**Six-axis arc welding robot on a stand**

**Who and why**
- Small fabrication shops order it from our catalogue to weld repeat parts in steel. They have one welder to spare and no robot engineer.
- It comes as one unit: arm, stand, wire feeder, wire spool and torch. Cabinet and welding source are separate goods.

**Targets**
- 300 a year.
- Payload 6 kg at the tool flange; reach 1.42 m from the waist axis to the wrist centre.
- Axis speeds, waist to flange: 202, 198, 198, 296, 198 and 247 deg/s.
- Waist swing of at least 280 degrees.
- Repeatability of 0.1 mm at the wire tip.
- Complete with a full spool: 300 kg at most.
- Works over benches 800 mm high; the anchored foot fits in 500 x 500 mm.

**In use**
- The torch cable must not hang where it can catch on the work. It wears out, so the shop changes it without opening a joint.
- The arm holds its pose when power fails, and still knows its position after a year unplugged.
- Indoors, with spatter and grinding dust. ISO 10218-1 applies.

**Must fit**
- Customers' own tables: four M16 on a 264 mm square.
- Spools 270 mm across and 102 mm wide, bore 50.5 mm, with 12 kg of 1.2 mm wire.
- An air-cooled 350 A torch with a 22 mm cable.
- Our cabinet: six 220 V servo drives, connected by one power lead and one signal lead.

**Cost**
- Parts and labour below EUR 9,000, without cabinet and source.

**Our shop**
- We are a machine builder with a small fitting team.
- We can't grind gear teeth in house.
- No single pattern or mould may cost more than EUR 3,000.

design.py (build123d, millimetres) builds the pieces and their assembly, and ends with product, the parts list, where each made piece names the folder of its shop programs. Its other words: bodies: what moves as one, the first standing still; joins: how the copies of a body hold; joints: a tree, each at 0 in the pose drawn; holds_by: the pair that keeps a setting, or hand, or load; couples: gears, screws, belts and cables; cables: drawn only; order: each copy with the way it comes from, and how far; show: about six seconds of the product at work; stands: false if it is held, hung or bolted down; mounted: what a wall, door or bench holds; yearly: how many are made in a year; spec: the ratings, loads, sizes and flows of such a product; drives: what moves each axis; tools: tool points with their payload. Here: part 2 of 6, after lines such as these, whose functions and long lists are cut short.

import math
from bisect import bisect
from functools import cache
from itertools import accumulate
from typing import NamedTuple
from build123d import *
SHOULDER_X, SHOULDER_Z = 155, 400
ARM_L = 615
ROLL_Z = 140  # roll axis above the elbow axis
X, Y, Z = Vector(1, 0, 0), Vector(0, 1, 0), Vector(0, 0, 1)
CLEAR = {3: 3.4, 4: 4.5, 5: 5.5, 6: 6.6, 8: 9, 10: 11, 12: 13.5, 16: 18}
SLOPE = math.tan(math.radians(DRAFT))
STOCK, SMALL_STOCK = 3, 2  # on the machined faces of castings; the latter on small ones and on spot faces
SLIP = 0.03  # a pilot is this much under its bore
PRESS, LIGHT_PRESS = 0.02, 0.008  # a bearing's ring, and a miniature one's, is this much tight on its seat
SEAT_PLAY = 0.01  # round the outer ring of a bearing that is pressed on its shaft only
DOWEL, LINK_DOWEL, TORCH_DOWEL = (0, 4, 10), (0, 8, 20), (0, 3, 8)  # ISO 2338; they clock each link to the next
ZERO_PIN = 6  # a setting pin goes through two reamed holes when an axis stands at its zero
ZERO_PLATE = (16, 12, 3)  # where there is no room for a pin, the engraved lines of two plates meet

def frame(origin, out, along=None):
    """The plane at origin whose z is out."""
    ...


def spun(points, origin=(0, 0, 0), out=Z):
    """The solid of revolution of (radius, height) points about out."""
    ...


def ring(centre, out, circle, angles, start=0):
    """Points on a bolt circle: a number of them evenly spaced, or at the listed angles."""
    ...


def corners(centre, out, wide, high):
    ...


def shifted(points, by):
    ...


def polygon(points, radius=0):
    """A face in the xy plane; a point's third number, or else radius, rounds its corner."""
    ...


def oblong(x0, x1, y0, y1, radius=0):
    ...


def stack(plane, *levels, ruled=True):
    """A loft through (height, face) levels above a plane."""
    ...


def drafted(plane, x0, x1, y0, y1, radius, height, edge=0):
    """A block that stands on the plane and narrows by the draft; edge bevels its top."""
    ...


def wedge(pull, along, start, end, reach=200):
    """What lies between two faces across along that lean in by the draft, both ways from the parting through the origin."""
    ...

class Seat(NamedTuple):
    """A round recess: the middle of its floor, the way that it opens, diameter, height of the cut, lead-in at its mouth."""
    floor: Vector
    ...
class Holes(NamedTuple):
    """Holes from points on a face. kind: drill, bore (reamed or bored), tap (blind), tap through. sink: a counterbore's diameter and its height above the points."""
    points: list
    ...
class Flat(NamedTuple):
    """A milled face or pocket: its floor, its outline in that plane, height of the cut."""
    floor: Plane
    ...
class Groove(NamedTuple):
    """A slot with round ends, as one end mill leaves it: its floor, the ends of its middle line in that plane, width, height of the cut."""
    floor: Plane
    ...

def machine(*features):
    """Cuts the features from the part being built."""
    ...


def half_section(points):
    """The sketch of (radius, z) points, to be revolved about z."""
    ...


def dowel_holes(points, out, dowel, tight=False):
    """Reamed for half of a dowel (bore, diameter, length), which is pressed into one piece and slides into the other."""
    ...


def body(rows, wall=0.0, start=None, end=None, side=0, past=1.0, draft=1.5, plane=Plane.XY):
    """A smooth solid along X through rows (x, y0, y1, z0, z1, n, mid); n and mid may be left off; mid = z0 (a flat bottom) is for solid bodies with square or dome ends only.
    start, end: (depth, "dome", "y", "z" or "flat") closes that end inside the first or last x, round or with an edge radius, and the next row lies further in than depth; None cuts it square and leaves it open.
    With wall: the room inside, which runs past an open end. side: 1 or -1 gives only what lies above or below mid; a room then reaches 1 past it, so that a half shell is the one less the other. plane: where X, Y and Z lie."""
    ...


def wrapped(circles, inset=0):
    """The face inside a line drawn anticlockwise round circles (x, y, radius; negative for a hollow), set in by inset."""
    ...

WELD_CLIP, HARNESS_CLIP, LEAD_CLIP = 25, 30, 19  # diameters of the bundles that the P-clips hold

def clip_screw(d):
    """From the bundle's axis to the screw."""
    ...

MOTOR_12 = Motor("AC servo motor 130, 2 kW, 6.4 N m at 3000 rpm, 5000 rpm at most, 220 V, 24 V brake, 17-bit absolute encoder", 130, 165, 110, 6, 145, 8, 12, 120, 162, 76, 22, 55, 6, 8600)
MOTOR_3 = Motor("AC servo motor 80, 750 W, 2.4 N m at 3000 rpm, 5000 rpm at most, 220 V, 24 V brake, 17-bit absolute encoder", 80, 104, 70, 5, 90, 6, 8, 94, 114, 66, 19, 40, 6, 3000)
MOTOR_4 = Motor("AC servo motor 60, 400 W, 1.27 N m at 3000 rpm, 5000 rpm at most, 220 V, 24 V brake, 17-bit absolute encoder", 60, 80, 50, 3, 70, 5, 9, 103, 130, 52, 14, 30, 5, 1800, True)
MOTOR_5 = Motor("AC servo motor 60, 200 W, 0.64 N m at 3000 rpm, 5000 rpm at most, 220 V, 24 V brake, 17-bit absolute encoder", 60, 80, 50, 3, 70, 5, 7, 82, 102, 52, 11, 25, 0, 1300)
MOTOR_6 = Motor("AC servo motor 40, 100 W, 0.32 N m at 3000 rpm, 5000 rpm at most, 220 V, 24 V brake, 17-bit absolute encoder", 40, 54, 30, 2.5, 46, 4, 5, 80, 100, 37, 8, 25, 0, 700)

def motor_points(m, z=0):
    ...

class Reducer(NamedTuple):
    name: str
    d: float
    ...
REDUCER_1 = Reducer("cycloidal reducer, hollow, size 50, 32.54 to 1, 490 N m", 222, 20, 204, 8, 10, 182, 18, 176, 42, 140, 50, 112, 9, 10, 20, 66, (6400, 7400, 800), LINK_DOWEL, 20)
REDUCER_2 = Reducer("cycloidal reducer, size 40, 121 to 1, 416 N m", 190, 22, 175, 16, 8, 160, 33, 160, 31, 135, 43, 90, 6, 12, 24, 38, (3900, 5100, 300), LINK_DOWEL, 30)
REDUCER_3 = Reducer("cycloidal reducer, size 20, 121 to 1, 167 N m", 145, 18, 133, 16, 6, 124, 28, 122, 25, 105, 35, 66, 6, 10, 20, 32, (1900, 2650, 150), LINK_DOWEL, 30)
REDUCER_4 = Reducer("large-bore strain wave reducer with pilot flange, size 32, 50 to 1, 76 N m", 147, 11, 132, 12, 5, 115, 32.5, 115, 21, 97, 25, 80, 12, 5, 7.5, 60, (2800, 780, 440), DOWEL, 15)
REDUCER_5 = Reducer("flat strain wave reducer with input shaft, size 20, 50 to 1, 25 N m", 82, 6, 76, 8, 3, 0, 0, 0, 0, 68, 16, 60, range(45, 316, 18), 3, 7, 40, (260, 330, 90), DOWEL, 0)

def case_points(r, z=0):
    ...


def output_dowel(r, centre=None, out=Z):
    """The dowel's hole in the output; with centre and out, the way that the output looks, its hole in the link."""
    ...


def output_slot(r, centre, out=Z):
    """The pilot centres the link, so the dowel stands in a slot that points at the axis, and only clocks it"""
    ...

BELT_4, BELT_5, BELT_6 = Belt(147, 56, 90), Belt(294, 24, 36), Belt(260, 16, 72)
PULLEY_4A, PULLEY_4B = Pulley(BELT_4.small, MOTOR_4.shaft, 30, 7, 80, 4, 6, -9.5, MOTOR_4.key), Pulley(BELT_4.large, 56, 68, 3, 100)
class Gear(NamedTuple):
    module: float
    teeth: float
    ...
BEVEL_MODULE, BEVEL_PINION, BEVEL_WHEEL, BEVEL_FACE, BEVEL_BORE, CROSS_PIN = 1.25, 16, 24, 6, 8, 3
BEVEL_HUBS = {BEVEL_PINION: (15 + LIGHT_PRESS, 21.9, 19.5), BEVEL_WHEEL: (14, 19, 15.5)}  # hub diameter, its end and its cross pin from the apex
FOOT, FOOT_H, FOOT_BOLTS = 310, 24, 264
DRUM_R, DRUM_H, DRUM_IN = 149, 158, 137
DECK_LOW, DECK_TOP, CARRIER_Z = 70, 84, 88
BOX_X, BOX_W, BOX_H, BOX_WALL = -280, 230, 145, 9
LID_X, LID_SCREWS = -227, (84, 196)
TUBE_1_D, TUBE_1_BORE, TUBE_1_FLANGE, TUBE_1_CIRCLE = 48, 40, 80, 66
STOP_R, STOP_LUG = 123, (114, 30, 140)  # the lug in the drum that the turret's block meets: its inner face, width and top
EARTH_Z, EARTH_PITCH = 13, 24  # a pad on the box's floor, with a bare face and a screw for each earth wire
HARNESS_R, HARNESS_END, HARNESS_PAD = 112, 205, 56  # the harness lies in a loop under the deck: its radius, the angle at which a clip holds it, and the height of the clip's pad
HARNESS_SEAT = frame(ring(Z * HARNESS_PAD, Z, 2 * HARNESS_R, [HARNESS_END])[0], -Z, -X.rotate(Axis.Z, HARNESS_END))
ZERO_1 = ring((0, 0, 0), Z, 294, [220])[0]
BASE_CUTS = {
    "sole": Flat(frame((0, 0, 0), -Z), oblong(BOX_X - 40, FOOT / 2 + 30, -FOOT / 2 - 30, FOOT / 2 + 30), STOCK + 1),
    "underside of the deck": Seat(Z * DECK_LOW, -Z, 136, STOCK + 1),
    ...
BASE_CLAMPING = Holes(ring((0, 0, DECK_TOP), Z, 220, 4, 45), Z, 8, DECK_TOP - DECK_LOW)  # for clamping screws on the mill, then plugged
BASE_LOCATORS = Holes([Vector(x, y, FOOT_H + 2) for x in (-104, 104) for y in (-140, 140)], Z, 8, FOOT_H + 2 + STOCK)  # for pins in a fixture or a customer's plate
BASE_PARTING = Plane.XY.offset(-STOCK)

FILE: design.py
@cache
def base_outer():
    top = DRUM_H + STOCK
    drum = spun([(0, -STOCK), (DRUM_R + 5.5, -STOCK), (DRUM_R + 4.5, FOOT_H + 1), (DRUM_R + 1, FOOT_H + 3), (DRUM_R, FOOT_H + 7), (DRUM_R - 3, top), (0, top)])
    foot = drafted(BASE_PARTING, -FOOT / 2 - 1, FOOT / 2 + 1, -FOOT / 2 - 1, FOOT / 2 + 1, 20, FOOT_H + 2 + STOCK, 3)
    box = drafted(BASE_PARTING, BOX_X - 5.5, -60, -BOX_W / 2 - 2, BOX_W / 2 + 2, 14, BOX_H + 2 * STOCK)
    cup = spun([(0, CARRIER_Z + 8), (78, CARRIER_Z + 8), (80, DECK_TOP + 3), (83, DECK_TOP), (DRUM_IN - 5, DECK_TOP), (DRUM_IN - 1.5, DECK_TOP + 4), (DRUM_IN + 0.5, top + 1), (0, top + 1)])
    inner, wide, high = STOP_LUG
    boss = spun([(0, BOX_H - 8), (9, BOX_H - 8), (8, top), (0, top)], ZERO_1)
    return drum.fuse(foot, box).fuse(boss).cut(cup).fuse(drafted(Plane.XY.offset(DECK_TOP - 2), -DRUM_IN - 6, -inner, -wide / 2, wide / 2, 4, high - DECK_TOP + 2))


@cache
def base_rooms():
    """The cable room under the deck, and the connector box with the way between them."""
    low = DECK_LOW - STOCK
    under = spun([(0, -STOCK - 1), (DRUM_IN + 1, -STOCK - 1), (DRUM_IN - 1, low), (DRUM_IN - 5, low + 4), (76, low + 4), (72, low), (TUBE_1_BORE / 2 + 1, low), (TUBE_1_BORE / 2, CARRIER_Z + 8), (0, CARRIER_Z + 8)])
    across = frame((0, 0, 0), -X, Y)
    inside = BOX_W / 2 - BOX_WALL
    box = stack(across, (100, oblong(-inside + 2, inside - 2, BOX_WALL + 4 - BOX_H, -BOX_WALL, 30)), (8 - BOX_X, oblong(-inside, inside, BOX_WALL + 3 - BOX_H, -BOX_WALL + 1, 30)))
    way = stack(across, (100, oblong(-55, 55, -62, -12, 12)), (170, oblong(-57, 57, -63, -11, 12)))
    pad = drafted(Plane.XY.offset(BOX_WALL - 3), LID_X - 11, LID_X + 11, -EARTH_PITCH - 11, EARTH_PITCH + 11, 10, EARTH_Z + 5 - BOX_WALL)
    clip_pad = drafted(HARNESS_SEAT.offset(HARNESS_PAD - DECK_LOW - 3), -7, 29, -9, 9, 6, DECK_LOW + 3 + STOCK - HARNESS_PAD)
    return under.cut(clip_pad).fuse(box.cut(Solid.make_cylinder(DRUM_R, 200), pad), way)


@cache
def base_casting():
    return base_outer().cut(base_rooms())


def make_base():
    with BuildPart() as base:
        add(base_casting())
        machine(*BASE_CUTS.values(), BASE_CLAMPING, BASE_LOCATORS)
    return base.part


# ---------------------------------------------------------------- turret
PLATE_R, PLATE_Z, DOME_Z = 156, 160, 208
CASE_1_Z = CARRIER_Z + REDUCER_1.out_z
CHAMBER_D, CHAMBER_Z, FLOOR_Z = 168, 186, 199
CENTRE_GEAR, WAIST_PINION = Gear(2, 78, backlash=0.08), Gear(2, 22, backlash=0.08)
MOTOR_1 = Vector(-CENTRE_GEAR.pitch - WAIST_PINION.pitch, 0, 287)  # behind the shoulder
SHOULDER = Vector(SHOULDER_X, 0, SHOULDER_Z)
CASE_2_Y, MOTOR_2_Y, MOUTH_2_Y, BARREL_2_R = -38, 18, 47, 95
GUIDE = Vector(20, -90, 248)
GUIDE_SCREWS = (104, 56)
POST = Vector(-30, 108, 214)
POST_SCREWS = 54
GREASE_1 = [Vector(MOTOR_1.X, -72, 240), Vector(0, -137, 182)]  # in at the motor's well, out of the gear chamber
SEAL_1 = (TUBE_1_D, 62, 7)
BUFFER_2 = ring(SHOULDER + Y * CASE_2_Y, -Y, 220, [232])[0]
STOP_PIN, PIN_IN = 16, 30  # a hardened pin in a rubber sleeve stops the shoulder, another the elbow
LEAD_1, LEAD_HOLE = Vector(20, 0, 286), 32  # where the leads of both motors leave the hood
RISER_HOLE, RISER_BOSS = TUBE_1_D + 2, (33, 213)  # a boss on the hood's floor holds the harness above the waist tube: its radius and top
BEARING_1, BEARING_1_Z = (35, 62, 14), 191  # 6007: it carries the waist pinion just above its teeth, and floats in its seat
STOP_FOOT, STOP_SCREWS, STOP_FLOOR = (20, 18), 46, 171  # the stop block's foot stands in a pocket, which takes the blow
PAD_2 = 110  # the pad on the shoulder's barrel, above the axis
GREASE_2 = SHOULDER + Vector(-36, 3, 84.5)
EYES = [SHOULDER + Vector(0, -8, PAD_2), Vector(-6, -46, 286), Vector(-6, 46, 286)]  # for DIN 580 eye bolts M10; set screws close the two in the hood
RATING_AT, RATING_LEAN, RATING_PLATE = Vector(190.5, 0, 273), 26, (80, 32, 1)
TURRET_CUTS = {
    "underside": Seat(Z * CASE_1_Z, -Z, 236, STOCK + 2),
    "reducer seat": Seat(Z * (CASE_1_Z + REDUCER_1.pilot_l + 1), -Z, REDUCER_1.pilot, REDUCER_1.pilot_l + 1, 1),
    "gear chamber": Seat(Z * CHAMBER_Z, -Z, CHAMBER_D, CHAMBER_Z - CASE_1_Z),
    "seal seat": Seat(Z * (CHAMBER_Z + SEAL_1[2]), -Z, SEAL_1[1], SEAL_1[2], 0.5),
    "tube hole": Holes([Z * CHAMBER_Z], -Z, RISER_HOLE, RISER_BOSS[1] + 1 - CHAMBER_Z),
    "waist reducer screws": Holes(case_points(REDUCER_1, CASE_1_Z), -Z, REDUCER_1.screw, 20, "tap"),
    "stop block seat": Flat(frame((STOP_R, 0, STOP_FLOOR), -Z), wrapped([(0, side * STOP_SCREWS / 2, STOP_FOOT[0] / 2 + 0.03) for side in (-1, 1)]), STOP_FOOT[1]),
    "stop block screws": Holes([Vector(STOP_R, side * STOP_SCREWS / 2, STOP_FLOOR) for side in (-1, 1)], -Z, 10, 20, "tap"),
    "zero pin": Holes([ZERO_1 + Z * (PLATE_Z - 1)], -Z, ZERO_PIN, 20, "bore"),
    "waist motor face": Flat(frame(MOTOR_1, Z), oblong(-90, 70, -90, 90, 11), 10),
    "waist motor pilot": Seat(MOTOR_1 - Z * 7, Z, MOTOR_12.pilot, 7, 1),
    "pinion bearing seat": Seat(Vector(MOTOR_1.X, 0, BEARING_1_Z - 1), Z, BEARING_1[1] + 0.01, BEARING_1[2] + 4),
    "barrel pad": Flat(frame(SHOULDER + Z * PAD_2, Z), oblong(-28, 28, -50, 30, 11), STOCK + 1),
    "barrel eye": Holes(EYES[:1], Z, 10, 18, "tap"),
    "hood eyes": Holes(EYES[1:], Z, 10, 18, "tap through", (26, 10)),
    "waist motor screws": Holes(shifted(motor_points(MOTOR_12), MOTOR_1), Z, MOTOR_12.screw, 16, "tap"),
    "motor leads": Holes([LEAD_1], Z, LEAD_HOLE, 16, sink=(LEAD_HOLE + 8, 8)),
    "post face": Flat(frame(POST, Z), oblong(-50, 50, -20, 40, 11), 8),
    "post screws": Holes([POST + X * x for x in (-POST_SCREWS / 2, POST_SCREWS / 2)], Z, 8, 16, "tap"),
    "shoulder grease": Holes([GREASE_2], Z, 8, 12, "tap", (14, 8)),
    "shoulder grease way": Holes([GREASE_2], Z, 6, 47),
    "shoulder reducer face": Seat(SHOULDER + Y * CASE_2_Y, -Y, 2 * BARREL_2_R + 6, STOCK + 1),
    "shoulder reducer seat": Seat(SHOULDER + Y * (CASE_2_Y + REDUCER_2.pilot_l + 2), -Y, REDUCER_2.pilot, REDUCER_2.pilot_l + 2, 1),
    "shoulder reducer screws": Holes(ring(SHOULDER + Y * CASE_2_Y, -Y, REDUCER_2.circle, REDUCER_2.count, 180 / REDUCER_2.count), -Y, REDUCER_2.screw, 21, "tap"),
    "stop pin": Holes([BUFFER_2], -Y, STOP_PIN - PRESS, PIN_IN, "bore", (30, 10)),
    "waist grease inlet": Holes(GREASE_1[:1], -Y, 8, 12, "tap", (14, 5)),
    "waist grease inlet way": Holes(GREASE_1[:1], -Y, 6, 23),
    "waist grease outlet": Holes(GREASE_1[1:], -Y, 8, 12, "tap", (14, 20)),
    "waist grease outlet way": Holes(GREASE_1[1:], -Y, 6, 55),
    "guide face": Flat(frame(GUIDE, -Y), oblong(-75, 75, -37, 50, 11), 8),
    "guide screws": Holes(corners(GUIDE, -Y, *GUIDE_SCREWS), -Y, 5, 11, "tap"),
    "shoulder motor face": Seat(SHOULDER + Y * MOTOR_2_Y, Y, MOTOR_12.corner + 3, 8),
    "shoulder motor pilot": Seat(SHOULDER - Y * 3, Y, MOTOR_12.pilot, MOTOR_2_Y + 3, 1),
    "shoulder motor screws": Holes(ring(SHOULDER + Y * MOTOR_2_Y, Y, MOTOR_12.circle, 4, 45), Y, MOTOR_12.screw, 15, "tap"),
}
TURRET_CLAMPING = Holes(ring(Z * DOME_Z, Z, 240, [45, 135, 225, 285]), Z, 8, DOME_Z - PLATE_Z + 1, "tap through")  # for clamping screws on the mill, then closed by set screws
SIDEWAYS = Plane((0, 0, 0), x_dir=X, z_dir=Y)  # rows along x: -z across, y high
UPRIGHT = Plane((0, 0, 0), x_dir=Z, z_dir=Y)  # rows along z: x across, y high
HOOD = [(-181, -293, -166, -71, 71, 7, 0), (-140, -294, -166, -73, 73, 7, 0), (-35, -294, -168, -78, 73, 7, 0), (30, -288, -170, -84, 68, 5, 0), (85, -284, -168, -84, 58, 4, 0), (132, -280, -168, -72, 40, 4, 0)]
HOOD_ROOM = [(-40, -274, -FLOOR_Z, -66, 62, 6, 0), (-10, -275, -FLOOR_Z, -70, 61, 6, 0), (30, -277, -FLOOR_Z + 1, -73, 57, 5, 0), (85, -273, -FLOOR_Z, -72, 47, 4, 0), (150, -272, -206, -10, 30, 3, 0)]
LEG = [(168, -30, 148, -30, 70, 4.5, 0), (205, -10, 158, -26, 57, 5, 0), (255, 28, 180, -24, 48, 5, 0), (310, 62, 208, -24, 44, 5, 0), (365, 85, 230, -24, 42, 5, 0), (395, 95, 232, -24, 40, 5, 0)]
SADDLE = [(170, 10, 136, -96, 70, 3.5, 0), (215, 20, 140, -84, 62, 3.5, 0), (255, 36, 156, -66, 56, 3.5, 0), (285, 50, 172, -47, 51, 3.5, 0), (312, 64, 190, -36, 47, 3.5, 0), (350, 82, 206, -30, 43, 3.5, 0)]


def barrel(centre, radius, low, high, inner_low, inner_high, web):
    """A cast joint barrel about y with a pocket in each end; web: the ends of the wall between them."""
    lean = lambda y: SLOPE * abs(y)
    outside = [(0, low), (radius - lean(low), low), (radius, 0), (radius - lean(high) - 0.5, high - 2), (radius - lean(high) - 2.5, high), (0, high)]
    pockets = [[(0, web[0]), (inner_low - 4, web[0]), (inner_low - 1, web[0] - 3), (inner_low, low - 1), (0, low - 1)],
               [(0, web[1]), (inner_high - 3, web[1]), (inner_high - 1, web[1] + 2), (inner_high, high - 1.5), (inner_high + 2.5, high + 1), (0, high + 1)]]
    return spun(outside, centre, Y), [spun(p, centre, Y) for p in pockets]


def rib(centre, x0, x1, z0, z1, radius, low, high):
    """A pad that runs along y from the parting to both sides, with draft."""
    level = lambda y: (y, oblong(x0 + (i := SLOPE * abs(y)), x1 - i, -z1 + i, -z0 - i, radius - i))
    return stack(frame(centre, Y), *[level(y) for y in sorted({low, 0, high})])


@cache
def turret_outer():
    plate = spun([(0, CASE_1_Z - STOCK), (110, CASE_1_Z - STOCK), (112, PLATE_Z - 5), (116, PLATE_Z - 1), (PLATE_R - 2, PLATE_Z), (PLATE_R, PLATE_Z + 2), (PLATE_R, PLATE_Z + 11), (PLATE_R - 4, PLATE_Z + 16),
                  (144, PLATE_Z + 18), (140, PLATE_Z + 23), (138, DOME_Z - 14), (134, DOME_Z - 6), (123, DOME_Z + 2), (0, DOME_Z + 2)]) & wedge(Y, Z, 0, DOME_Z + 1)
    drum, pockets = barrel(SHOULDER, BARREL_2_R, CASE_2_Y - STOCK, MOUTH_2_Y, REDUCER_2.pilot / 2 - STOCK, 87, (-6, MOTOR_2_Y + STOCK))
    hood = body(HOOD, start=(12, "dome"), end=(22, "dome"), plane=SIDEWAYS) & wedge(Y, X, -174.5, 200)
    pads = [rib(GUIDE + Y * 90, -65, 65, -45, 38, 14, -94, 0), rib(Vector(POST.X, 0, POST.Z), -44, 44, -24, 7, 12, 0, 126), rib(SHOULDER, -14, 14, BARREL_2_R - 8, PAD_2 + STOCK, 3, -37, 16),
            spun([(0, 0), (18, 0), (16.5, -CASE_2_Y + STOCK), (0, -CASE_2_Y + STOCK)], (BUFFER_2.X, 0, BUFFER_2.Z), -Y), spun([(0, -7), (30, -7), (34, 2), (0, 2)], (MOTOR_1.X, 0, PLATE_Z)),
            rib((0, 0, 0), -16, 0, -RATING_PLATE[0] / 2 - 2, RATING_PLATE[0] / 2 + 2, 2, 0, RATING_PLATE[1] + 6).rotate(Axis.Y, RATING_LEAN).translate(RATING_AT)]
    return plate.fuse(hood).fuse(body(SADDLE, plane=UPRIGHT)).fuse(body(LEG, plane=UPRIGHT)).fuse(drum).fuse(*pads).cut(*pockets)


@cache
def turret_rooms():
    """The hollow of the hood with its window, and the gear chamber with the well under the waist motor."""
    window = rib(GUIDE + Y * 90, -46, 46, -25, 24, 16, -96, -40)
    low = CASE_1_Z - STOCK - 1
    chamber = spun([(0, low), (CHAMBER_D / 2 - STOCK + 1, low), (CHAMBER_D / 2 - STOCK, CHAMBER_Z - STOCK - 4), (CHAMBER_D / 2 - STOCK - 4, CHAMBER_Z - STOCK), (0, CHAMBER_Z - STOCK - 2)])
    wide, narrow = MOTOR_12.pilot / 2 - STOCK, WAIST_PINION.tip + 3
    well = spun([(0, PLATE_Z + 1), (narrow, PLATE_Z + 1), (narrow, BEARING_1_Z + BEARING_1[2] + 1), (wide - 12, BEARING_1_Z + BEARING_1[2] + 2), (wide, FLOOR_Z + 20), (wide, MOTOR_1.Z + 10), (0, MOTOR_1.Z + 10)], X * MOTOR_1.X)
    radius, top = RISER_BOSS
    boss = spun([(0, CHAMBER_Z), (radius + 2, CHAMBER_Z), (radius, top - 2), (radius - 2, top), (0, top)])
    return body(HOOD_ROOM, start=(8, "flat"), end=(14, "flat"), plane=SIDEWAYS).cut(boss).fuse(window), chamber.fuse(well)


@cache
def turret_casting():
    return turret_outer().cut(*turret_rooms())


def make_turret():
    with BuildPart() as turret:
        add(turret_casting())
        machine(*TURRET_CUTS.values(), TURRET_CLAMPING)
    return turret.part


# ---------------------------------------------------------------- upper arm
ARM_PARTING, ARM_WALL = -92, 6
CASE_3_Y = -25
ARM_ROWS = [(-90, -90, 90, -134, -74, 5), (10, -90, 90, -134, -74, 5), (120, -81, 81, -134, -72, 5), (250, -71, 71, -133, -70, 5), (370, -62, 62, -129, -68, 5), (480, -58, 58, -122, -59, 5),
            (560, -63, 63, -117, -55, 5), (ARM_L - 10, -67, 67, -115, -55, 5), (ARM_L + 67, -67, 67, -115, -55, 5)]
ARM_ROOM = [(88, -82, 82, -134, -73, 5), (120, -81, 81, -134, -72, 5), *ARM_ROWS[3:6], (548, -62, 62, -118, -56, 5)]
ARM_WINDOWS = [Vector(215, -137, 0), Vector(425, -130, 0)]  # the core's prints; the harness clamps close them
ARM_WINDOW_D, CLAMP_SCREWS = 44, 62


class Hub(NamedTuple):
    x: float
    reducer: Reducer
    radius: float
    face: float  # toward the reducer
    seat: float
    floor: float  # under the screws' heads
    pocket: float
    cap_y: float
    cap: float


HUB_2 = Hub(0, REDUCER_2, 90, -70, CASE_2_Y - REDUCER_2.out_z, -105, 116, -136, 146)
HUB_3 = Hub(ARM_L, REDUCER_3, 66, -51, CASE_3_Y - REDUCER_3.out_z, -80, 88, -117, 116)
CAP_T, HUB_DISH = 3, 6
LUG_TURN = 144  # between the two lugs that meet the shoulder's buffer, 5 degrees past each end of the range
ELBOW_LUG, ELBOW_LUG_TURN = (26, 96, 28), 13  # width, reach, and height above the parting; it meets the elbow's buffer 3 degrees past the upper end of the range, as the beam does past the lower
HUB_DRAINS = [Holes([Vector(h.x, h.floor + HUB_DISH, 0)], -Y, 8, h.seat - h.floor - 2 * HUB_DISH, "tap through", (16, SMALL_STOCK + 1))
              for h in (HUB_2, HUB_3)]  # for the reducers' grease, spot-faced for the plugs' seals
CLAMPING_HOLE = Holes([Vector(0, ARM_PARTING - 10, -105)], -Y, 8, 50)  # in the stop lug, for a clamping screw on the mill


def cap_points(h, centre):
    return ring(centre, Z if centre.length == 0 else -Y, h.cap - 14, 4, 45)


def hub_cuts(name, h, window):
    spot = lambda y: Vector(h.x, y, 0)
    return {f"{name} face": Seat(spot(h.face), Y, 2 * h.radius + 4, STOCK + 1), f"{name} seat": Seat(spot(h.seat), Y, h.reducer.out_d, h.face - h.seat, 1),
            f"{name} cap face": Seat(spot(h.cap_y), -Y, h.cap + 14, STOCK + 1), f"{name} pocket": Seat(spot(h.floor), -Y, h.pocket, h.floor - h.cap_y),
            f"{name} screws": Holes(ring(spot(h.floor), -Y, h.reducer.out_circle, h.reducer.out_count), -Y, CLEAR[h.reducer.out_screw], h.seat - h.floor),
            f"{name} dowel": output_slot(h.reducer, spot(h.seat), -Y), f"{name} cap screws": Holes(cap_points(h, spot(h.cap_y)), -Y, 4, 9, "tap"), f"{name} clamp face": Seat(window, -Y, 88, STOCK + 1),
            f"{name} clamp screws": Holes([window + X * x for x in (-CLAMP_SCREWS / 2, CLAMP_SCREWS / 2)], -Y, 5, 10.5, "tap")}


ZERO_2_Y, ZERO_3 = -53, Vector(-45, 0, -72)  # the edge of the arm's zero plate; the elbow's zero pin, from the elbow's axis when the forearm is square to the arm
ARM_CUTS = {**hub_cuts("shoulder", HUB_2, ARM_WINDOWS[0]), **hub_cuts("elbow", HUB_3, ARM_WINDOWS[1]),
            "zero plate face": Flat(frame(Y * ZERO_2_Y, Y), oblong(PAD_2, PAD_2 + 12, -20, 20, 5.5), 15),
            "zero pin face": Seat(Vector(ARM_L + ZERO_3.Z, -113, -ZERO_3.X), -Y, 14, 7), "zero pin": Holes([Vector(ARM_L + ZERO_3.Z, -113, -ZERO_3.X)], -Y, ZERO_PIN, 59, "bore")}


@cache
def arm_outer():
    beam = body([(*r, ARM_PARTING) for r in ARM_ROWS], start=(90, "z"), end=(67, "z"), plane=SIDEWAYS)
    hubs, pockets = [], []
    for h in (HUB_2, HUB_3):
        centre, rim = Vector(h.x, 0, 0), h.cap / 2 + 3
        hubs.append(spun([(0, h.face + STOCK), (h.radius + 0.5, h.face + STOCK), (h.radius + 1.5, ARM_PARTING), (h.radius + 1, ARM_PARTING - 8), (rim + 1, h.cap_y + 6), (rim, h.cap_y - STOCK), (0, h.cap_y - STOCK)], centre, Y))
        pockets.append(spun([(0, h.seat - HUB_DISH), (16, h.seat - HUB_DISH), (19, h.seat - 3), (20, h.face + 4), (0, h.face + 4)], centre, Y))
        pockets.append(spun([(0, h.floor + HUB_DISH - SMALL_STOCK), (11, h.floor + HUB_DISH - SMALL_STOCK), (15, h.floor - STOCK), (h.pocket / 2 - 7, h.floor - STOCK), (h.pocket / 2 - 4, h.floor - 6), (h.pocket / 2 - 3, h.cap_y - 4), (0, h.cap_y - 4)], centre, Y))
    bosses = [spun([(0, 20), (42, 20), (41, 4), (39, -STOCK), (0, -STOCK)], p, Y) for p in ARM_WINDOWS]
    lug = rib(Vector(0, ARM_PARTING, 0), -13, 13, -118, -80, 6, -10, 39).cut(Solid.make_cylinder(98, 30, frame((0, HUB_2.face, 0), Y)))
    bosses.append(rib(Vector(0, ARM_PARTING, 0), PAD_2 - 13, PAD_2 + STOCK, -11, 11, 3, 0, ZERO_2_Y + ZERO_PLATE[1] + 1 - ARM_PARTING))
    wide, reach, high = ELBOW_LUG
    bosses.append(Pos(HUB_3.x, 0, 0) * Rot(0, ELBOW_LUG_TURN, 0) * rib(Vector(0, ARM_PARTING, 0), -wide / 2, wide / 2, HUB_3.cap / 2, reach, 3, -6, high))
    return beam.fuse(*hubs).fuse(*bosses, lug).fuse(lug.rotate(Axis.Y, -LUG_TURN)).cut(*pockets)


@cache
def arm_room():
    room = body([(*r, ARM_PARTING) for r in ARM_ROOM], ARM_WALL, start=(24, "dome"), end=(24, "dome"), plane=SIDEWAYS)
    pads = [spun([(0, -5), (41, -5), (38, 15), (0, 15)], p, Y) for p in ARM_WINDOWS]
    return room.cut(*pads).fuse(*[spun([(0, -STOCK - 1), (ARM_WINDOW_D / 2, -STOCK - 1), (ARM_WINDOW_D / 2 + 1, 24), (0, 24)], p, Y) for p in ARM_WINDOWS])


@cache
def arm_casting():
    return arm_outer().cut(arm_room())


def make_upper_arm():
    with BuildPart() as arm:
        add(arm_casting())
        machine(*ARM_CUTS.values(), *HUB_DRAINS, CLAMPING_HOLE)
    return arm.part


# ---------------------------------------------------------------- elbow housing
BARREL_3_R, MOUTH_3_Y, MOTOR_3_Y, RIM_3_Y = 82, 52, 18, -49
ROLL = Vector(0, 0, ROLL_Z)
CASE_4_X, MOUTH_4_X, BELT_CASE_X, BELT_FLOOR_X, BELT_4_X = 114, 141, -34, -7, -22
BELT_4_TILT = -7  # the motor lies a little under the roll axis
MOTOR_4_AT = ring(ROLL, X, 2 * BELT_4.span, [BELT_4_TILT])[0]
MOTOR_4_FOOT, MOTOR_4_TRAVEL = 72.5, 2  # where its milled face ends, beside the barrel; how far it slides each way to tension the belt
BEARING_4, FLOAT_4 = (80, 100, 10), 0.5  # it is pressed on the sleeve only, which the reducer locates: its outer ring slides in the seat, and has this room behind it
BUFFER_3 = Vector(83, RIM_3_Y, 45)
ZERO_4 = ROLL + Vector(124, 0, 86)
JUNCTION_SEAT, JUNCTION_SCREWS = Vector(45, -77, 135), (96, 44)  # on the barrel's right flank
LEAD_SEAT = frame((109, 0, 46), X, -Z)  # a clip on the neck holds the motors' leads back from the roll hub


def along_belt(x):
    """The plane on the roll motor's axis that looks backward; its x points to the roll axis."""
    return frame(MOTOR_4_AT + X * x, -X, ROLL - MOTOR_4_AT)


def slot_ends(p, back, forth):
    return (p.X - back, p.Y), (p.X + forth, p.Y)


BELT_COVER_POINTS = [ROLL + Vector(BELT_CASE_X, y, z) for y, z in ((-38, 45), (-38, -45), (42, 48), (42, -51), (128, 23), (84, -50))]
BELT_DEPTH = BELT_FLOOR_X - BELT_CASE_X
ELBOW_CUTS = {
    "elbow rim": Seat(Y * RIM_3_Y, -Y, 2 * BARREL_3_R + 4, STOCK + 1),
    "elbow reducer face": Seat(Y * CASE_3_Y, -Y, REDUCER_3.d + 3, CASE_3_Y - RIM_3_Y),
    "elbow reducer seat": Seat(Y * (CASE_3_Y + REDUCER_3.pilot_l + 1), -Y, REDUCER_3.pilot, REDUCER_3.pilot_l + 1, 0.5),
    "elbow reducer screws": Holes(ring(Y * CASE_3_Y, -Y, REDUCER_3.circle, REDUCER_3.count, 180 / REDUCER_3.count), -Y, REDUCER_3.screw, 15, "tap"),
    "stop pin": Holes([BUFFER_3], -Y, STOP_PIN - PRESS, PIN_IN, "bore", (36, STOCK + 1)),
    "elbow motor face": Seat(Y * MOTOR_3_Y, Y, MOTOR_3.corner + 6, 6),
    "elbow motor pilot": Seat(Y * 4, Y, MOTOR_3.pilot, MOTOR_3_Y - 4, 1),
    "elbow motor screws": Holes(ring(Y * MOTOR_3_Y, Y, MOTOR_3.circle, 4, 45), Y, MOTOR_3.screw, 9.5, "tap"),
    "elbow grease": Holes([Vector(-BARREL_3_R + 3, 9, 0)], -X, 8, 12, "tap", (14, 5)),
    "elbow grease way": Holes([Vector(-BARREL_3_R + 3, 9, 0)], -X, 5, 48),
    "roll mouth": Seat(ROLL + X * MOUTH_4_X, X, 170, STOCK + 3),
    "roll reducer face": Seat(ROLL + X * CASE_4_X, X, REDUCER_4.d + 2, MOUTH_4_X - CASE_4_X),
    "roll reducer seat": Seat(ROLL + X * (CASE_4_X - 35), X, REDUCER_4.pilot, 35, 1),
    "roll reducer screws": Holes(ring(ROLL + X * CASE_4_X, X, REDUCER_4.circle, REDUCER_4.count, 180 / REDUCER_4.count), X, REDUCER_4.screw, 12, "tap"),
    "roll motor face": Flat(frame(ROLL + Y * MOTOR_4_FOOT, Y), oblong(0, 20, -70, 70), 80),
    "belt case face": Flat(frame(ROLL + X * BELT_CASE_X, -X), oblong(-100, 180, -100, 69, 11), 8),
    "pulley room": Seat(ROLL + X * BELT_FLOOR_X, -X, BEARING_4[1] + 5, BELT_DEPTH),
    "belt pocket": Flat(along_belt(BELT_FLOOR_X), wrapped([(0, 0, BELT_4.radii[0] + 3), (BELT_4.span, 0, BELT_4.radii[1] + 3)]), BELT_DEPTH),
    "motor clamp room": Flat(along_belt(BELT_FLOOR_X), oblong(-33, 33, -31, 31, 6.5), BELT_DEPTH),
    "sleeve bearing seat": Seat(ROLL + X * (BELT_FLOOR_X + BEARING_4[2] + FLOAT_4), -X, BEARING_4[1] + SEAT_PLAY, BEARING_4[2] + FLOAT_4, 0.5),
    "sleeve way": Seat(ROLL + X * 11, -X, BEARING_4[1] - 5, 11 - BELT_FLOOR_X),
    "roll motor pilot": Flat(along_belt(0), wrapped([(*end, MOTOR_4.pilot / 2 + 0.1) for end in slot_ends(Vector(), MOTOR_4_TRAVEL, MOTOR_4_TRAVEL)]), -BELT_FLOOR_X),
    **{f"tension slot {k + 1}": Groove(along_belt(0), *slot_ends(p, MOTOR_4_TRAVEL, MOTOR_4_TRAVEL), 6, -BELT_FLOOR_X) for k, p in enumerate(motor_points(MOTOR_4))},
    "belt cover screws": Holes(BELT_COVER_POINTS, -X, 5, 12, "tap"),
    "junction box screws": Holes(corners(JUNCTION_SEAT, -Y, *JUNCTION_SCREWS), -Y, 5, 12.5, "tap", (16, STOCK + 1)),
    "elbow zero pin": Holes([ZERO_3 + Y * RIM_3_Y], -Y, ZERO_PIN, 12, "bore", (20, STOCK + 1)),
    "roll zero pin": Holes([ZERO_4], X, ZERO_PIN, 19, "bore"),
    "clip pad": Flat(LEAD_SEAT, oblong(-9, 30, -17, 17, 6.5), STOCK + 1),
    "clip screw": Holes([LEAD_SEAT.from_local_coords((clip_screw(LEAD_CLIP), 0, 0))], X, 5, 10, "tap"),
}
KEY_WAY_4 = Holes([MOTOR_4_AT + Vector(BELT_4_X - PULLEY_4A.screw_z, 0, -46)], -Z, 6, 16)  # for the key of the motor pulley's set screw, then plugged
ROOM_4_BACK = 44
NECK = [(25, -70, 84, -44, 47, 4, 0), (55, -52, 108, -44, 47, 4, 0), (85, -30, 112, -45, 47, 4, 0), (110, -24, 110, -50, 52, 4, 0)]


@cache
def elbow_outer():
    drum, pockets = barrel((0, 0, 0), BARREL_3_R, RIM_3_Y - STOCK, MOUTH_3_Y, REDUCER_3.pilot / 2 - STOCK, 73, (-1, MOTOR_3_Y + STOCK))
    back, front = BELT_CASE_X - STOCK, MOUTH_4_X + STOCK
    tube = spun([(0, back - 2), (70, back - 2), (74, back + 5), (75, 106), (79.5, 113), (79.5, front + 2), (0, front + 2)], ROLL, X) & wedge(Y, X, back - 1.5, front + 1)
    level = lambda y, top, low, i: (y, oblong(back - 2 + i, 6.5 - i, -top, -low, 5))
    case = stack(frame(ROLL, Y), level(0, 46, -62, 0), level(62, 34, -58, 1.5), level(132, 29, -56, 3.2), level(144, 23, -50, 3.6), level(149, 12, -39, 4.5))
    boss = lambda p, radius, out: spun([(0, 0), (radius + SLOPE * out, 0), (radius, out), (0, out)], (p.X, 0, p.Z), -Y)
    bosses = [boss(BUFFER_3, 16.5, STOCK - RIM_3_Y), boss(ZERO_3, 7, STOCK - RIM_3_Y), *[boss(p, 7, STOCK - p.Y) for p in ELBOW_CUTS["junction box screws"].points]]
    ribs = [rib(ROLL, 25, 85, 68, 82, 4, -12, 12), rib(ROLL, ZERO_4.X - 18, ZERO_4.X, 68, ZERO_4.Z - ROLL_Z + 7, 3, -8, 8), rib(LEAD_SEAT.origin, -34, STOCK, -22, 22, 4, -10, 10)]
    return drum.fuse(body(NECK, plane=UPRIGHT)).fuse(tube).fuse(case).fuse(*bosses, *ribs).cut(*pockets)


@cache
def elbow_room():
    back, front = BELT_CASE_X - STOCK - 3, MOUTH_4_X + STOCK + 3
    return spun([(0, back), (ROOM_4_BACK, back), (ROOM_4_BACK, 6), (ROOM_4_BACK + 3, 9), (61, 9), (67.5, 16), (67.5, 66), (54.5, 78), (54.5, CASE_4_X + STOCK), (71, CASE_4_X + STOCK), (71.5, front), (0, front)], ROLL, X)


@cache
def elbow_casting():
    return elbow_outer().cut(elbow_room())


def make_elbow_housing():
    with BuildPart() as housing:
        add(elbow_casting())
        machine(*ELBOW_CUTS.values(), KEY_WAY_4)
    return housing.part


# ---------------------------------------------------------------- forearm and its covers; the origin is the wrist centre
ROOT_X, ROOT_R, ROOT_CIRCLE, ROOT_PILOT = -487, 92, 170, 100
ROOT_FLAT = 89, 32  # half the width across, and length: the forearm lies on these flats on the mill
ROOT_RIM = 16  # length of the round rim, flush with the roll hub, that takes the root's threads
SIDE_Y, COVER_Y, COVER_WALL, FORE_WALL = 68, 87, 4, 5.5
CHEEK_R, CHEEK_LEFT, CHEEK_RIGHT = 50, 60, -46
MOTOR_WALL, BELT_Y = 56, 74.5
MOTOR_WINDOW = 16  # how deep a motor's window runs under its plate: through the wall and the round corner of the roof
CASE_5_Y = -58
BEARING_5 = (55, 72, 9)
BELT_5_TILT, BELT_6_TILT = 7, 8
MOTOR_5_AT = ring(Y * -MOTOR_WALL, -Y, 2 * BELT_5.span, [180 - BELT_5_TILT])[0]
MOTOR_6_AT = ring(Y * MOTOR_WALL, -Y, 2 * BELT_6.span, [180 - BELT_6_TILT])[0]
PLATE_SCREWS = {MOTOR_5: [(-39, -9), (-39, 9), (42, -25), (42, 16)], MOTOR_6: [(-29, -7), (-29, 7), (32, -13), (32, 22)]}  # from the motor's axis; the front ones stand clear of the belt
TENSION, SLACK = 3, 6  # a motor plate slides so far back to tension its belt, and so far forward to lift it over the pulleys' flanges
PLUG_WINDOWS = {1: (-428, -370, -2, 58), -1: (-331, -289, -8, 50)}  # x and z, under each cover: a hand reaches the plug of the other side's motor
ROOT_SCREWS = [side * turn - 90 for side in (1, -1) for turn in (27, 60, 93, 126)]  # the forearm is rolled to bring each to where a straight driver passes the elbow housing
NOSE_PAD = (-62, CHEEK_RIGHT - 1, 10)  # on the right cheek: its ends across, and half its height
SIDE = [(0, 0, CHEEK_R), (-420, 57, 35), (-407, 4, 48), (-215, -415, -400)]  # the outline of cheek and cover
COVER_SCREWS = [wrapped(SIDE, 5).outer_wire().closest_points(p)[0] for p in ((23, 39, 0), (-95, 55, 0), (-222, 68, 0), (-343, 80, 0), (-449, 0, 0), (-350, -32, 0), (-222, -10, 0), (-95, -24, 0), (23, -39, 0))]
COVER_SEAT_Y = 77
HATCH = Vector(-455, -40, 92)  # the motor room's vent, under the hump
HATCH_SCREWS = [HATCH + Vector(x, y, 0) for x, y in ((-22, 0), (16, 20))]
ROOT_ROWS = [(ROOT_X - STOCK - 1, -93, 93, -93, 97, (2.5, 2), 0), (-468, -92, 92, -92, 98, (2.7, 2), 0), (-450, -82, 82, -80, 98, (3.6, 2.1), 0), (-428, -69, 69, -66, 96, (5, 2.3), 0), (-405, -62, 62, -58, 84, (4, 2.4), 0),
             (-330, -58, 58, -50, 60, 2.5, 0), (-250, -50, 50, -30, 40, 2.5, 0)]
ROOT_ROOM = [(-477, -74, 74, -72, 80, (2.6, 2.2), 0), (-450, -52, 52, -62, 82, (7, 2.5), 0), (-402, -50, 50, -48, 83, (14, 2.8), 0), (-330, -50, 50, -41, 77, (10, 2.8), 0), (-272, -50, 50, -27, 71, (8, 2.4), 0)]
SLOT_END, SLOT_W, CABLE_WAY, ROOT_WAY = -262, 35, 44, 92
ACROSS = frame((0, 0, 0), -Y)  # x and z of the forearm, seen from its right


def cover_points(side, y=SIDE_Y):
    return [Vector(p.X, side * y, p.Y) for p in COVER_SCREWS]


def side_flat(side, y, inset, height):
    face = wrapped(SIDE, inset)
    return Flat(frame(Y * side * y, Y * side), face if side < 0 else face.mirror(Plane.XZ), height)


def plate_fields(m, back=0, forth=0, grow=0):
    """A motor plate is the motor's square and an ear at each end; back, forth and grow make the room in which it slides."""
    (rear, low), (_, high), (front, y0), (_, y1) = PLATE_SCREWS[m]
    half, rim = m.side / 2 + 2, 6.5
    fields = [(-half, half, -half, half), (rear - SLACK - rim, 0, low - rim, high + rim), (0, front + TENSION + rim, y0 - rim, y1 + rim)]
    return [oblong(x0 - back - grow, x1 + forth + grow, y0 - grow, y1 + grow, 4 + grow) for x0, x1, y0, y1 in fields]

def motor_mount(name, m, place, out):
    half, seat = m.side / 2 + 1.5, frame(place, out)
    return {**{f"{name} {part} seat": Flat(seat, field, SIDE_Y - MOTOR_WALL) for part, field in zip(("plate", "rear ear", "front ear"), plate_fields(m, TENSION, SLACK, 0.5))},
            f"{name} window": Flat(seat.offset(-MOTOR_WINDOW), oblong(-half - TENSION, half + SLACK, -half, half, 5), MOTOR_WINDOW + SIDE_Y - MOTOR_WALL),
            f"{name} plate screws": Holes([seat.from_local_coords((*p, 0)) for p in PLATE_SCREWS[m]], out, 4, 7, "tap through")}


FOREARM_CUTS = {
    "root face": Seat(X * ROOT_X, -X, 2 * ROOT_R + 50, STOCK + 4),
    **{f"datum flat {k + 1}": Flat(frame(X * (ROOT_X + ROOT_FLAT[1]), -X), oblong(*sorted((side * ROOT_FLAT[0], side * 100)), -45, 45), ROOT_FLAT[1] + STOCK) for k, side in enumerate((1, -1))},
    "root pilot": Seat(X * (ROOT_X + 4), -X, ROOT_PILOT, 4, 0.5),
    "cable way": Seat(X * (ROOT_X + 12), -X, ROOT_WAY, 12),
    "root screws": Holes(ring(X * ROOT_X, -X, ROOT_CIRCLE, ROOT_SCREWS), -X, 5, 12, "tap"),
    "root dowel": dowel_holes(ring(X * ROOT_X, -X, ROOT_CIRCLE, [90]), -X, DOWEL),
    "left cover seat": side_flat(1, SIDE_Y, -1, STOCK),
    "left cover screws": Holes(cover_points(1), Y, 4, 10, "tap"),
    **motor_mount("twist motor", MOTOR_6, MOTOR_6_AT, Y),
    "right cover seat": side_flat(-1, SIDE_Y, -1, STOCK),
    "right cover screws": Holes(cover_points(-1), -Y, 4, 10, "tap"),
    **motor_mount("bend motor", MOTOR_5, MOTOR_5_AT, -Y),
    "bend reducer seat": Seat(Y * CASE_5_Y, -Y, REDUCER_5.d, CASE_5_Y + SIDE_Y, 0.5),
    "bend reducer way": Seat(Y * (CHEEK_RIGHT + 1), -Y, REDUCER_5.out_d + 2, CHEEK_RIGHT + 1 - CASE_5_Y),
    "bend reducer screws": Holes(ring(Y * CASE_5_Y, -Y, REDUCER_5.circle, REDUCER_5.count, 180 / REDUCER_5.count), -Y, REDUCER_5.screw, 7.5, "tap"),
    "bend bearing seat": Seat(Y * (CHEEK_LEFT - 3), Y, BEARING_5[1] + 0.01, SIDE_Y - CHEEK_LEFT + 3, 0.5),  # the bearing floats in it; the reducer's own locates the wrist
    "nose pad": Flat(frame(Y * (CHEEK_RIGHT + 1), -Y), oblong(CHEEK_R, CHEEK_R + 14, -20, 20, 6.5), SIDE_Y + CHEEK_RIGHT + 1),
}


HATCH_HOLES = [Holes([HATCH + Vector(-3, 9, 0)], Z, 22, 20), Holes(HATCH_SCREWS, Z, 4, 6, "tap")]
# The forearm is screwed to the mill's plate through these holes. The rear ones then vent the belt channels into the motor room, and one takes the leads' tie; those into the fork are plugged
TIE_HOLE, FORK_HOLES = (-437, 4), [(-180, 10), (-135, 22)]
CHANNEL_VENTS = [Holes([Vector(x, side * SIDE_Y, z) for x, z in (TIE_HOLE, (-407, -29), (-353, -2), (-281, 6), *FORK_HOLES)], Y * side, 6, SIDE_Y) for side in (1, -1)]


def fork_gap(grow):
    """The slot between the cheeks, in plan, grown by so much."""
    w, left, right = SLOT_W + grow, CHEEK_LEFT + grow, CHEEK_RIGHT - grow
    return polygon([(SLOT_END - grow, -w, w - 1), (-118 - grow, -w, 30), (-88 - grow, right, 30), (70, right), (70, left), (-84 - grow, left, 16), (-112 - grow, w, 30), (SLOT_END - grow, w, w - 1)])


def fork_slot(grow=0):
    return stack(Plane.XY, (-70, fork_gap(grow + 2.2)), (0, fork_gap(grow)), (100, fork_gap(grow + 3.2)))


def side_prism(inset, y0, y1):
    return Solid.extrude(ACROSS.offset(-y0) * wrapped(SIDE, inset), Y * (y1 - y0))


@cache
def forearm_outer():
    seat = stack(frame(HATCH, Z), (0, oblong(-60, 32, -60, 28, 8)), (10, oblong(-60, 34, -60, 30, 8)))  # of the hump
    reliefs = [side_prism(-2, side * (SIDE_Y + STOCK), side * 100) for side in (1, -1)]  # for the covers
    y0, y1, high = NOSE_PAD
    pad = stack(Plane.XY, *[(z, oblong(CHEEK_R - 6, CHEEK_R + STOCK - (i := SLOPE * abs(z)), y0 + i, y1 - i, 1.5)) for z in (-high, 0, high)])
    rim = spun([(0, -STOCK - 2), (ROOT_R, -STOCK - 2), (ROOT_R, 0), (ROOT_R - 2, ROOT_RIM), (0, ROOT_RIM)], X * ROOT_X, X)
    return side_prism(0, -SIDE_Y - STOCK, SIDE_Y + STOCK).fuse(body(ROOT_ROWS).fuse(rim) & wedge(Z, X, ROOT_X - STOCK - 0.8, 0), pad).cut(fork_slot(), seat, *reliefs)


@cache
def forearm_rooms():
    """The motor room in the root with the belt channel on each side, which lie open under the covers, and the bores in the cheeks."""
    kept = [fork_slot(FORE_WALL + 1), Solid.make_box(300, 2 * MOTOR_WALL + 4, 300, Plane((SLOT_END - 285, -MOTOR_WALL - 2, -150))), Solid.make_box(200, 220, 200, Plane((-78, -110, -100))),
            *[Solid.make_cylinder(6.5, 220, frame(p, Y)) for p in cover_points(-1, 110)]]
    channels = [side_prism(FORE_WALL, side * (SLOT_W + 4), side * (SIDE_Y + STOCK + 1)).cut(*kept) for side in (1, -1)]
    windows = [Solid.make_box(m.side - 4, 30, m.side - 4, Plane(p - Vector(m.side / 2 - 2, 15, m.side / 2 - 2))) for m, p in ((MOTOR_5, MOTOR_5_AT), (MOTOR_6, MOTOR_6_AT))]
    windows += [Solid.extrude(ACROSS.offset(-side * (MOTOR_WALL - 12)) * oblong(*window, 6), Y * side * 20) for side, window in PLUG_WINDOWS.items()]
    way = Solid.make_cylinder(CABLE_WAY / 2, 44, frame(X * (SLOT_END - 20), X))
    bores = [Solid.make_cylinder(d / 2 - STOCK, 40, frame(Y * side * 40, Y * side)) for side, d in ((1, BEARING_5[1]), (-1, REDUCER_5.out_d + 2))]
    return body(ROOT_ROOM, draft=0).fuse(*windows, *channels, way), *bores


@cache
def forearm_casting():
    return forearm_outer().cut(*forearm_rooms())


def make_forearm():
    with BuildPart() as forearm:
        add(forearm_casting())
        machine(*FOREARM_CUTS.values(), *HATCH_HOLES, *CHANNEL_VENTS)
    return forearm.part


COVER_EDGE = 9


def cover_cuts(side):
    return {"joint face": Flat(frame(Y * side * SIDE_Y, -Y * side), oblong(-490, 85, -125, 125), 4),
            "screws": Holes(cover_points(side, COVER_SEAT_Y), Y * side, CLEAR[4], COVER_SEAT_Y - SIDE_Y, sink=(11, COVER_Y - COVER_SEAT_Y + 1))}


def cover_shape(side, inset, start, end, edge):
    """A drafted slab in the cheek's outline, with a rounded edge."""
    slab = stack(ACROSS, (-side * start, wrapped(SIDE, inset)), (-side * end, wrapped(SIDE, inset + SLOPE * (end - start))))
    return slab.fillet(edge, slab.faces().sort_by(Axis.Y)[-(side > 0)].edges())


@cache
def cover_room(side):
    bosses = [spun([(0, -1), (6.6, -1), (7.6, 22), (0, 22)], p, Y * side) for p in cover_points(side, SIDE_Y - 3)]
    return cover_shape(side, COVER_WALL, SIDE_Y - 3, COVER_Y - COVER_WALL, COVER_EDGE - COVER_WALL).cut(*bosses)


@cache
def cover_outer(side):
    return cover_shape(side, 0, SIDE_Y - 2, COVER_Y, COVER_EDGE)


@cache
def make_right_cover():
    with BuildPart() as cover:
        add(cover_outer(-1))
        add(cover_room(-1), mode=Mode.SUBTRACT)
        machine(*cover_cuts(-1).values())
    return cover.part


def make_left_cover():
    with BuildPart() as cover:
        add(mirror(make_right_cover(), Plane.XZ, mode=Mode.PRIVATE))
    return cover.part


# ---------------------------------------------------------------- wrist body; x is the twist axis
HOLLOW_GEAR, LAY_PINION = Gear(1, 75, -0.3, 0.05), Gear(1, 13, 0.3, 0.05)  # a sprung split gear takes up their play
LAY_Y = HOLLOW_GEAR.pitch + LAY_PINION.pitch
BLOCK_BACK, BLOCK_FACE, HOUSING_FACE, CAP_FACE = 40, 65, 84, 92
BLOCK = (-44, 57, -50, 50, 17)  # y, z and corner radius of the wrist's front
BLOCK_SCREWS = [(y, z) for y in (-30, 43) for z in (-37, 37)]
BLOCK_DOWELS = [(-8, 44), (20, -44)]
WRIST_PLATE, WRIST_PLATE_Z = (18, 36, 1), -8
SHIM, CARTRIDGE_Y = 0.5, 57  # shims are picked by thickness to set the bevel gears' mesh
BOSS_5_R, BOSS_5_IN, BOSS_6_R, BOSS_6_IN, BOSS_6_FACE = 49, -22, 26, 19, CARTRIDGE_Y - SHIM
OUTPUT_5_Y = CASE_5_Y + REDUCER_5.out_z
BEVEL_ROOM, BEVEL_FLOOR, CARTRIDGE_CIRCLE = 38, 27.5, 45
BEARING_698, BEARING_685, BEARING_6802, BEARING_6 = (8, 19, 6), (5, 11, 5), (15, 24, 5), (60, 76, 8)
WAVE_698, WAVE_685 = (15.3, 18.6, 0.25, 1), (8, 10.8, 0.15, 1)  # bore, outside, sheet, working height; they preload the small bearings, whose outer rings slide in the seats
SEAL_6_BACK, SEAL_6_FRONT, SEAL_6_SHAFT = (50, 60, 5), (65, 75, 5), (15, 21, 3)
LAY_BACK_X, CHAMBER_6_X, SPLIT_X, GEAR_6_X = 24, 48, 51, (55, 64)
TAIL_Y = BEVEL_FLOOR - BEARING_685[2]
LAY_PIN_X = BEVEL_HUBS[BEVEL_WHEEL][2]  # two holes in line take a punch to the bevel wheel's pin; the plugged one is the bevel room's grease outlet too
ZERO_5_Y = -29  # the inner end of the pad for the wrist's zero plate, which faces the cheek's when the wrist points down
WRIST_CUTS = {
    "front face": Flat(frame(X * BLOCK_FACE, X), oblong(-75, 85, -80, 80), 6),
    "gear chamber": Seat(X * CHAMBER_6_X, X, 79, BLOCK_FACE - CHAMBER_6_X),
    "seal seat": Seat(X * (CHAMBER_6_X - SEAL_6_BACK[2]), X, SEAL_6_BACK[1], SEAL_6_BACK[2], 0.5),
    "cable way": Seat(X * (BLOCK_BACK - 3), X, SEAL_6_BACK[0] + 2, 6),
    "lay shaft bore": Holes([Vector(BLOCK_FACE, LAY_Y, 0)], X, BEARING_698[1] + SEAT_PLAY, BLOCK_FACE - LAY_BACK_X + WAVE_698[3], "bore"),
    "lay shaft way": Holes([Vector(BLOCK_FACE, LAY_Y, 0)], X, 15, BLOCK_FACE - 15),
    "housing screws": Holes([Vector(BLOCK_FACE, y, z) for y, z in BLOCK_SCREWS], X, 4, 14.5, "tap"),
    "dowels": Holes([Vector(BLOCK_FACE, y, z) for y, z in BLOCK_DOWELS], X, 4, 7, "bore"),
    "reducer face": Flat(frame(Y * (OUTPUT_5_Y - 2), -Y), oblong(-75, 90, -75, 75), 6),
    "reducer seat": Seat(Y * OUTPUT_5_Y, -Y, REDUCER_5.out_d, 2, 0.5),
    "reducer dowel": output_dowel(REDUCER_5, Y * OUTPUT_5_Y, Y),
    "zero plate face": Flat(frame(Y * (ZERO_5_Y + 1), -Y), oblong(-20, 20, CHEEK_R, CHEEK_R + 14, 6.5), 17),
    "reducer screws": Holes(ring(Y * (BOSS_5_IN - 5), Y, REDUCER_5.out_circle, REDUCER_5.out_count), Y, CLEAR[3], BOSS_5_IN - 5 - OUTPUT_5_Y, sink=(6.5, 6)),
    "cartridge face": Seat(Y * BOSS_6_FACE, Y, 2 * BOSS_6_R + 10, 4),
    "bevel room": Seat(Y * BEVEL_FLOOR, Y, BEVEL_ROOM, BOSS_6_FACE - BEVEL_FLOOR, 0.5),
    "tail bearing seat": Holes([Y * BEVEL_FLOOR], Y, BEARING_685[1] + SEAT_PLAY, BEARING_685[2] + WAVE_685[3], "bore"),
    "punch hole": Holes([Vector(LAY_PIN_X, BEVEL_FLOOR, 0)], Y, 5, BEVEL_FLOOR - BOSS_6_IN + 1, "tap through"),
    "punch way": Holes([Vector(LAY_PIN_X, OUTPUT_5_Y, 0)], -Y, CLEAR[5], BOSS_5_IN - OUTPUT_5_Y),
    "cartridge screws": Holes(ring(Y * BOSS_6_FACE, Y, CARTRIDGE_CIRCLE, 4, 45), Y, 3, 8, "tap"),
}
WRIST_GREASE = [Holes([Vector(56, 0, BLOCK[2])], -Z, 5, 12, "tap through"), Holes([Vector(0, 46, -BOSS_6_R)], -Z, 5, 8, "tap through")]  # fill the gear chamber and the bevel room


@cache
def wrist_casting():
    y0, y1, z0, z1, r = BLOCK
    level = lambda z, plan: (z, plan(abs(z) * SLOPE * 1.1))
    block = Solid.extrude(frame(X * (BLOCK_BACK - 2), X) * oblong(y0 - 4, y1, z0, z1, r), X * (BLOCK_FACE - BLOCK_BACK + 8))
    block &= stack(Plane.XY, *[level(z, lambda i: oblong(BLOCK_BACK - 1 + i, BLOCK_FACE + 4 - i, y0 - 3.9 + i, y1 - 0.1 - i, 4)) for z in (z0 - 1, 0, z1 + 1)])
    disc = spun([(0, y0 - 5), (BOSS_5_R, y0 - 5), (BOSS_5_R, BOSS_5_IN - 7), (BOSS_5_R - 2, BOSS_5_IN - 3), (BOSS_5_R - 8, BOSS_5_IN + 1), (0, BOSS_5_IN + 1)], (0, 0, 0), Y) & wedge(Z, Y, y0 - 3.5, BOSS_5_IN)
    web = stack(Plane.XY, *[level(z, lambda i: oblong(i, 48 - i, y0 - 3 + i, BOSS_5_IN - 2 - i, 4)) for z in (-40, 0, 40)])
    pad = drafted(Plane.XY.offset(BOSS_5_R - 5), -10, 10, y0 - 1.5, ZERO_5_Y - 0.5, 1.5, CHEEK_R + STOCK + 5 - BOSS_5_R)
    boss = spun([(0, BOSS_6_IN - 2), (13, BOSS_6_IN - 2), (23, BOSS_6_IN + 7), (BOSS_6_R, 42), (BOSS_6_R, BOSS_6_FACE + 4), (0, BOSS_6_FACE + 4)], (0, 0, 0), Y)
    boss = boss.fuse(Solid.make_cylinder(5.5, 12, frame((LAY_PIN_X, BOSS_6_IN - 2, 0), Y))) & wedge(Z, Y, BOSS_6_IN - 0.3, BOSS_6_FACE + 3)
    tube = spun([(0, 0), (12.7, 0), (12.7, 46), (0, 46)], Y * LAY_Y, X)
    return block.fuse(disc, web).fuse(tube, pad).fuse(boss)


def make_wrist_body():
    with BuildPart() as wrist:
        add(wrist_casting())
        machine(*WRIST_CUTS.values(), *WRIST_GREASE)
    return wrist.part


# ---------------------------------------------------------------- turned pieces
class Turned(NamedTuple):
    """(radius, z) along the outside and along the bore, both with z rising."""
    outside: list
    inside: list = []

    def sketch(self):
        return half_section(self.outside + (self.inside[::-1] or [(0, self.outside[-1][1]), (0, self.outside[0][1])]))


def fit(d, under=SLIP):
    """The radius of a pilot or journal for a bore d."""
    return (d - under) / 2


# the waist's cable tube; z = 0 is the underside of the deck
TUBE_1_L = 126
WAIST_TUBE = Turned([(TUBE_1_FLANGE / 2 - 0.5, -6), (TUBE_1_FLANGE / 2, -5.5), (TUBE_1_FLANGE / 2, 0), (fit(TUBE_1_D), 0), (fit(TUBE_1_D), TUBE_1_L - 2), (TUBE_1_D / 2 - 1, TUBE_1_L)],
                    [(TUBE_1_BORE / 2 + 2, -6), (TUBE_1_BORE / 2, -4), (TUBE_1_BORE / 2, TUBE_1_L - 1), (TUBE_1_BORE / 2 + 1, TUBE_1_L)])
WAIST_TUBE_HOLES = Holes(ring((0, 0, -6), -Z, TUBE_1_CIRCLE, 4, 45), -Z, CLEAR[5], 6)


def make_waist_tube():
    with BuildPart() as tube:
        revolve(WAIST_TUBE.sketch(), Axis.Z)
        machine(WAIST_TUBE_HOLES)
    return tube.part


# The liner hangs on its collar and covers both mouths of the tube
LINER_1_BORE, LINER_1_END, LINER_1_COLLAR = 36, -9, (46, 3)
LINER_1_R, LINER_1_TOP = fit(TUBE_1_BORE, -0.08), TUBE_1_L + LINER_1_COLLAR[1]
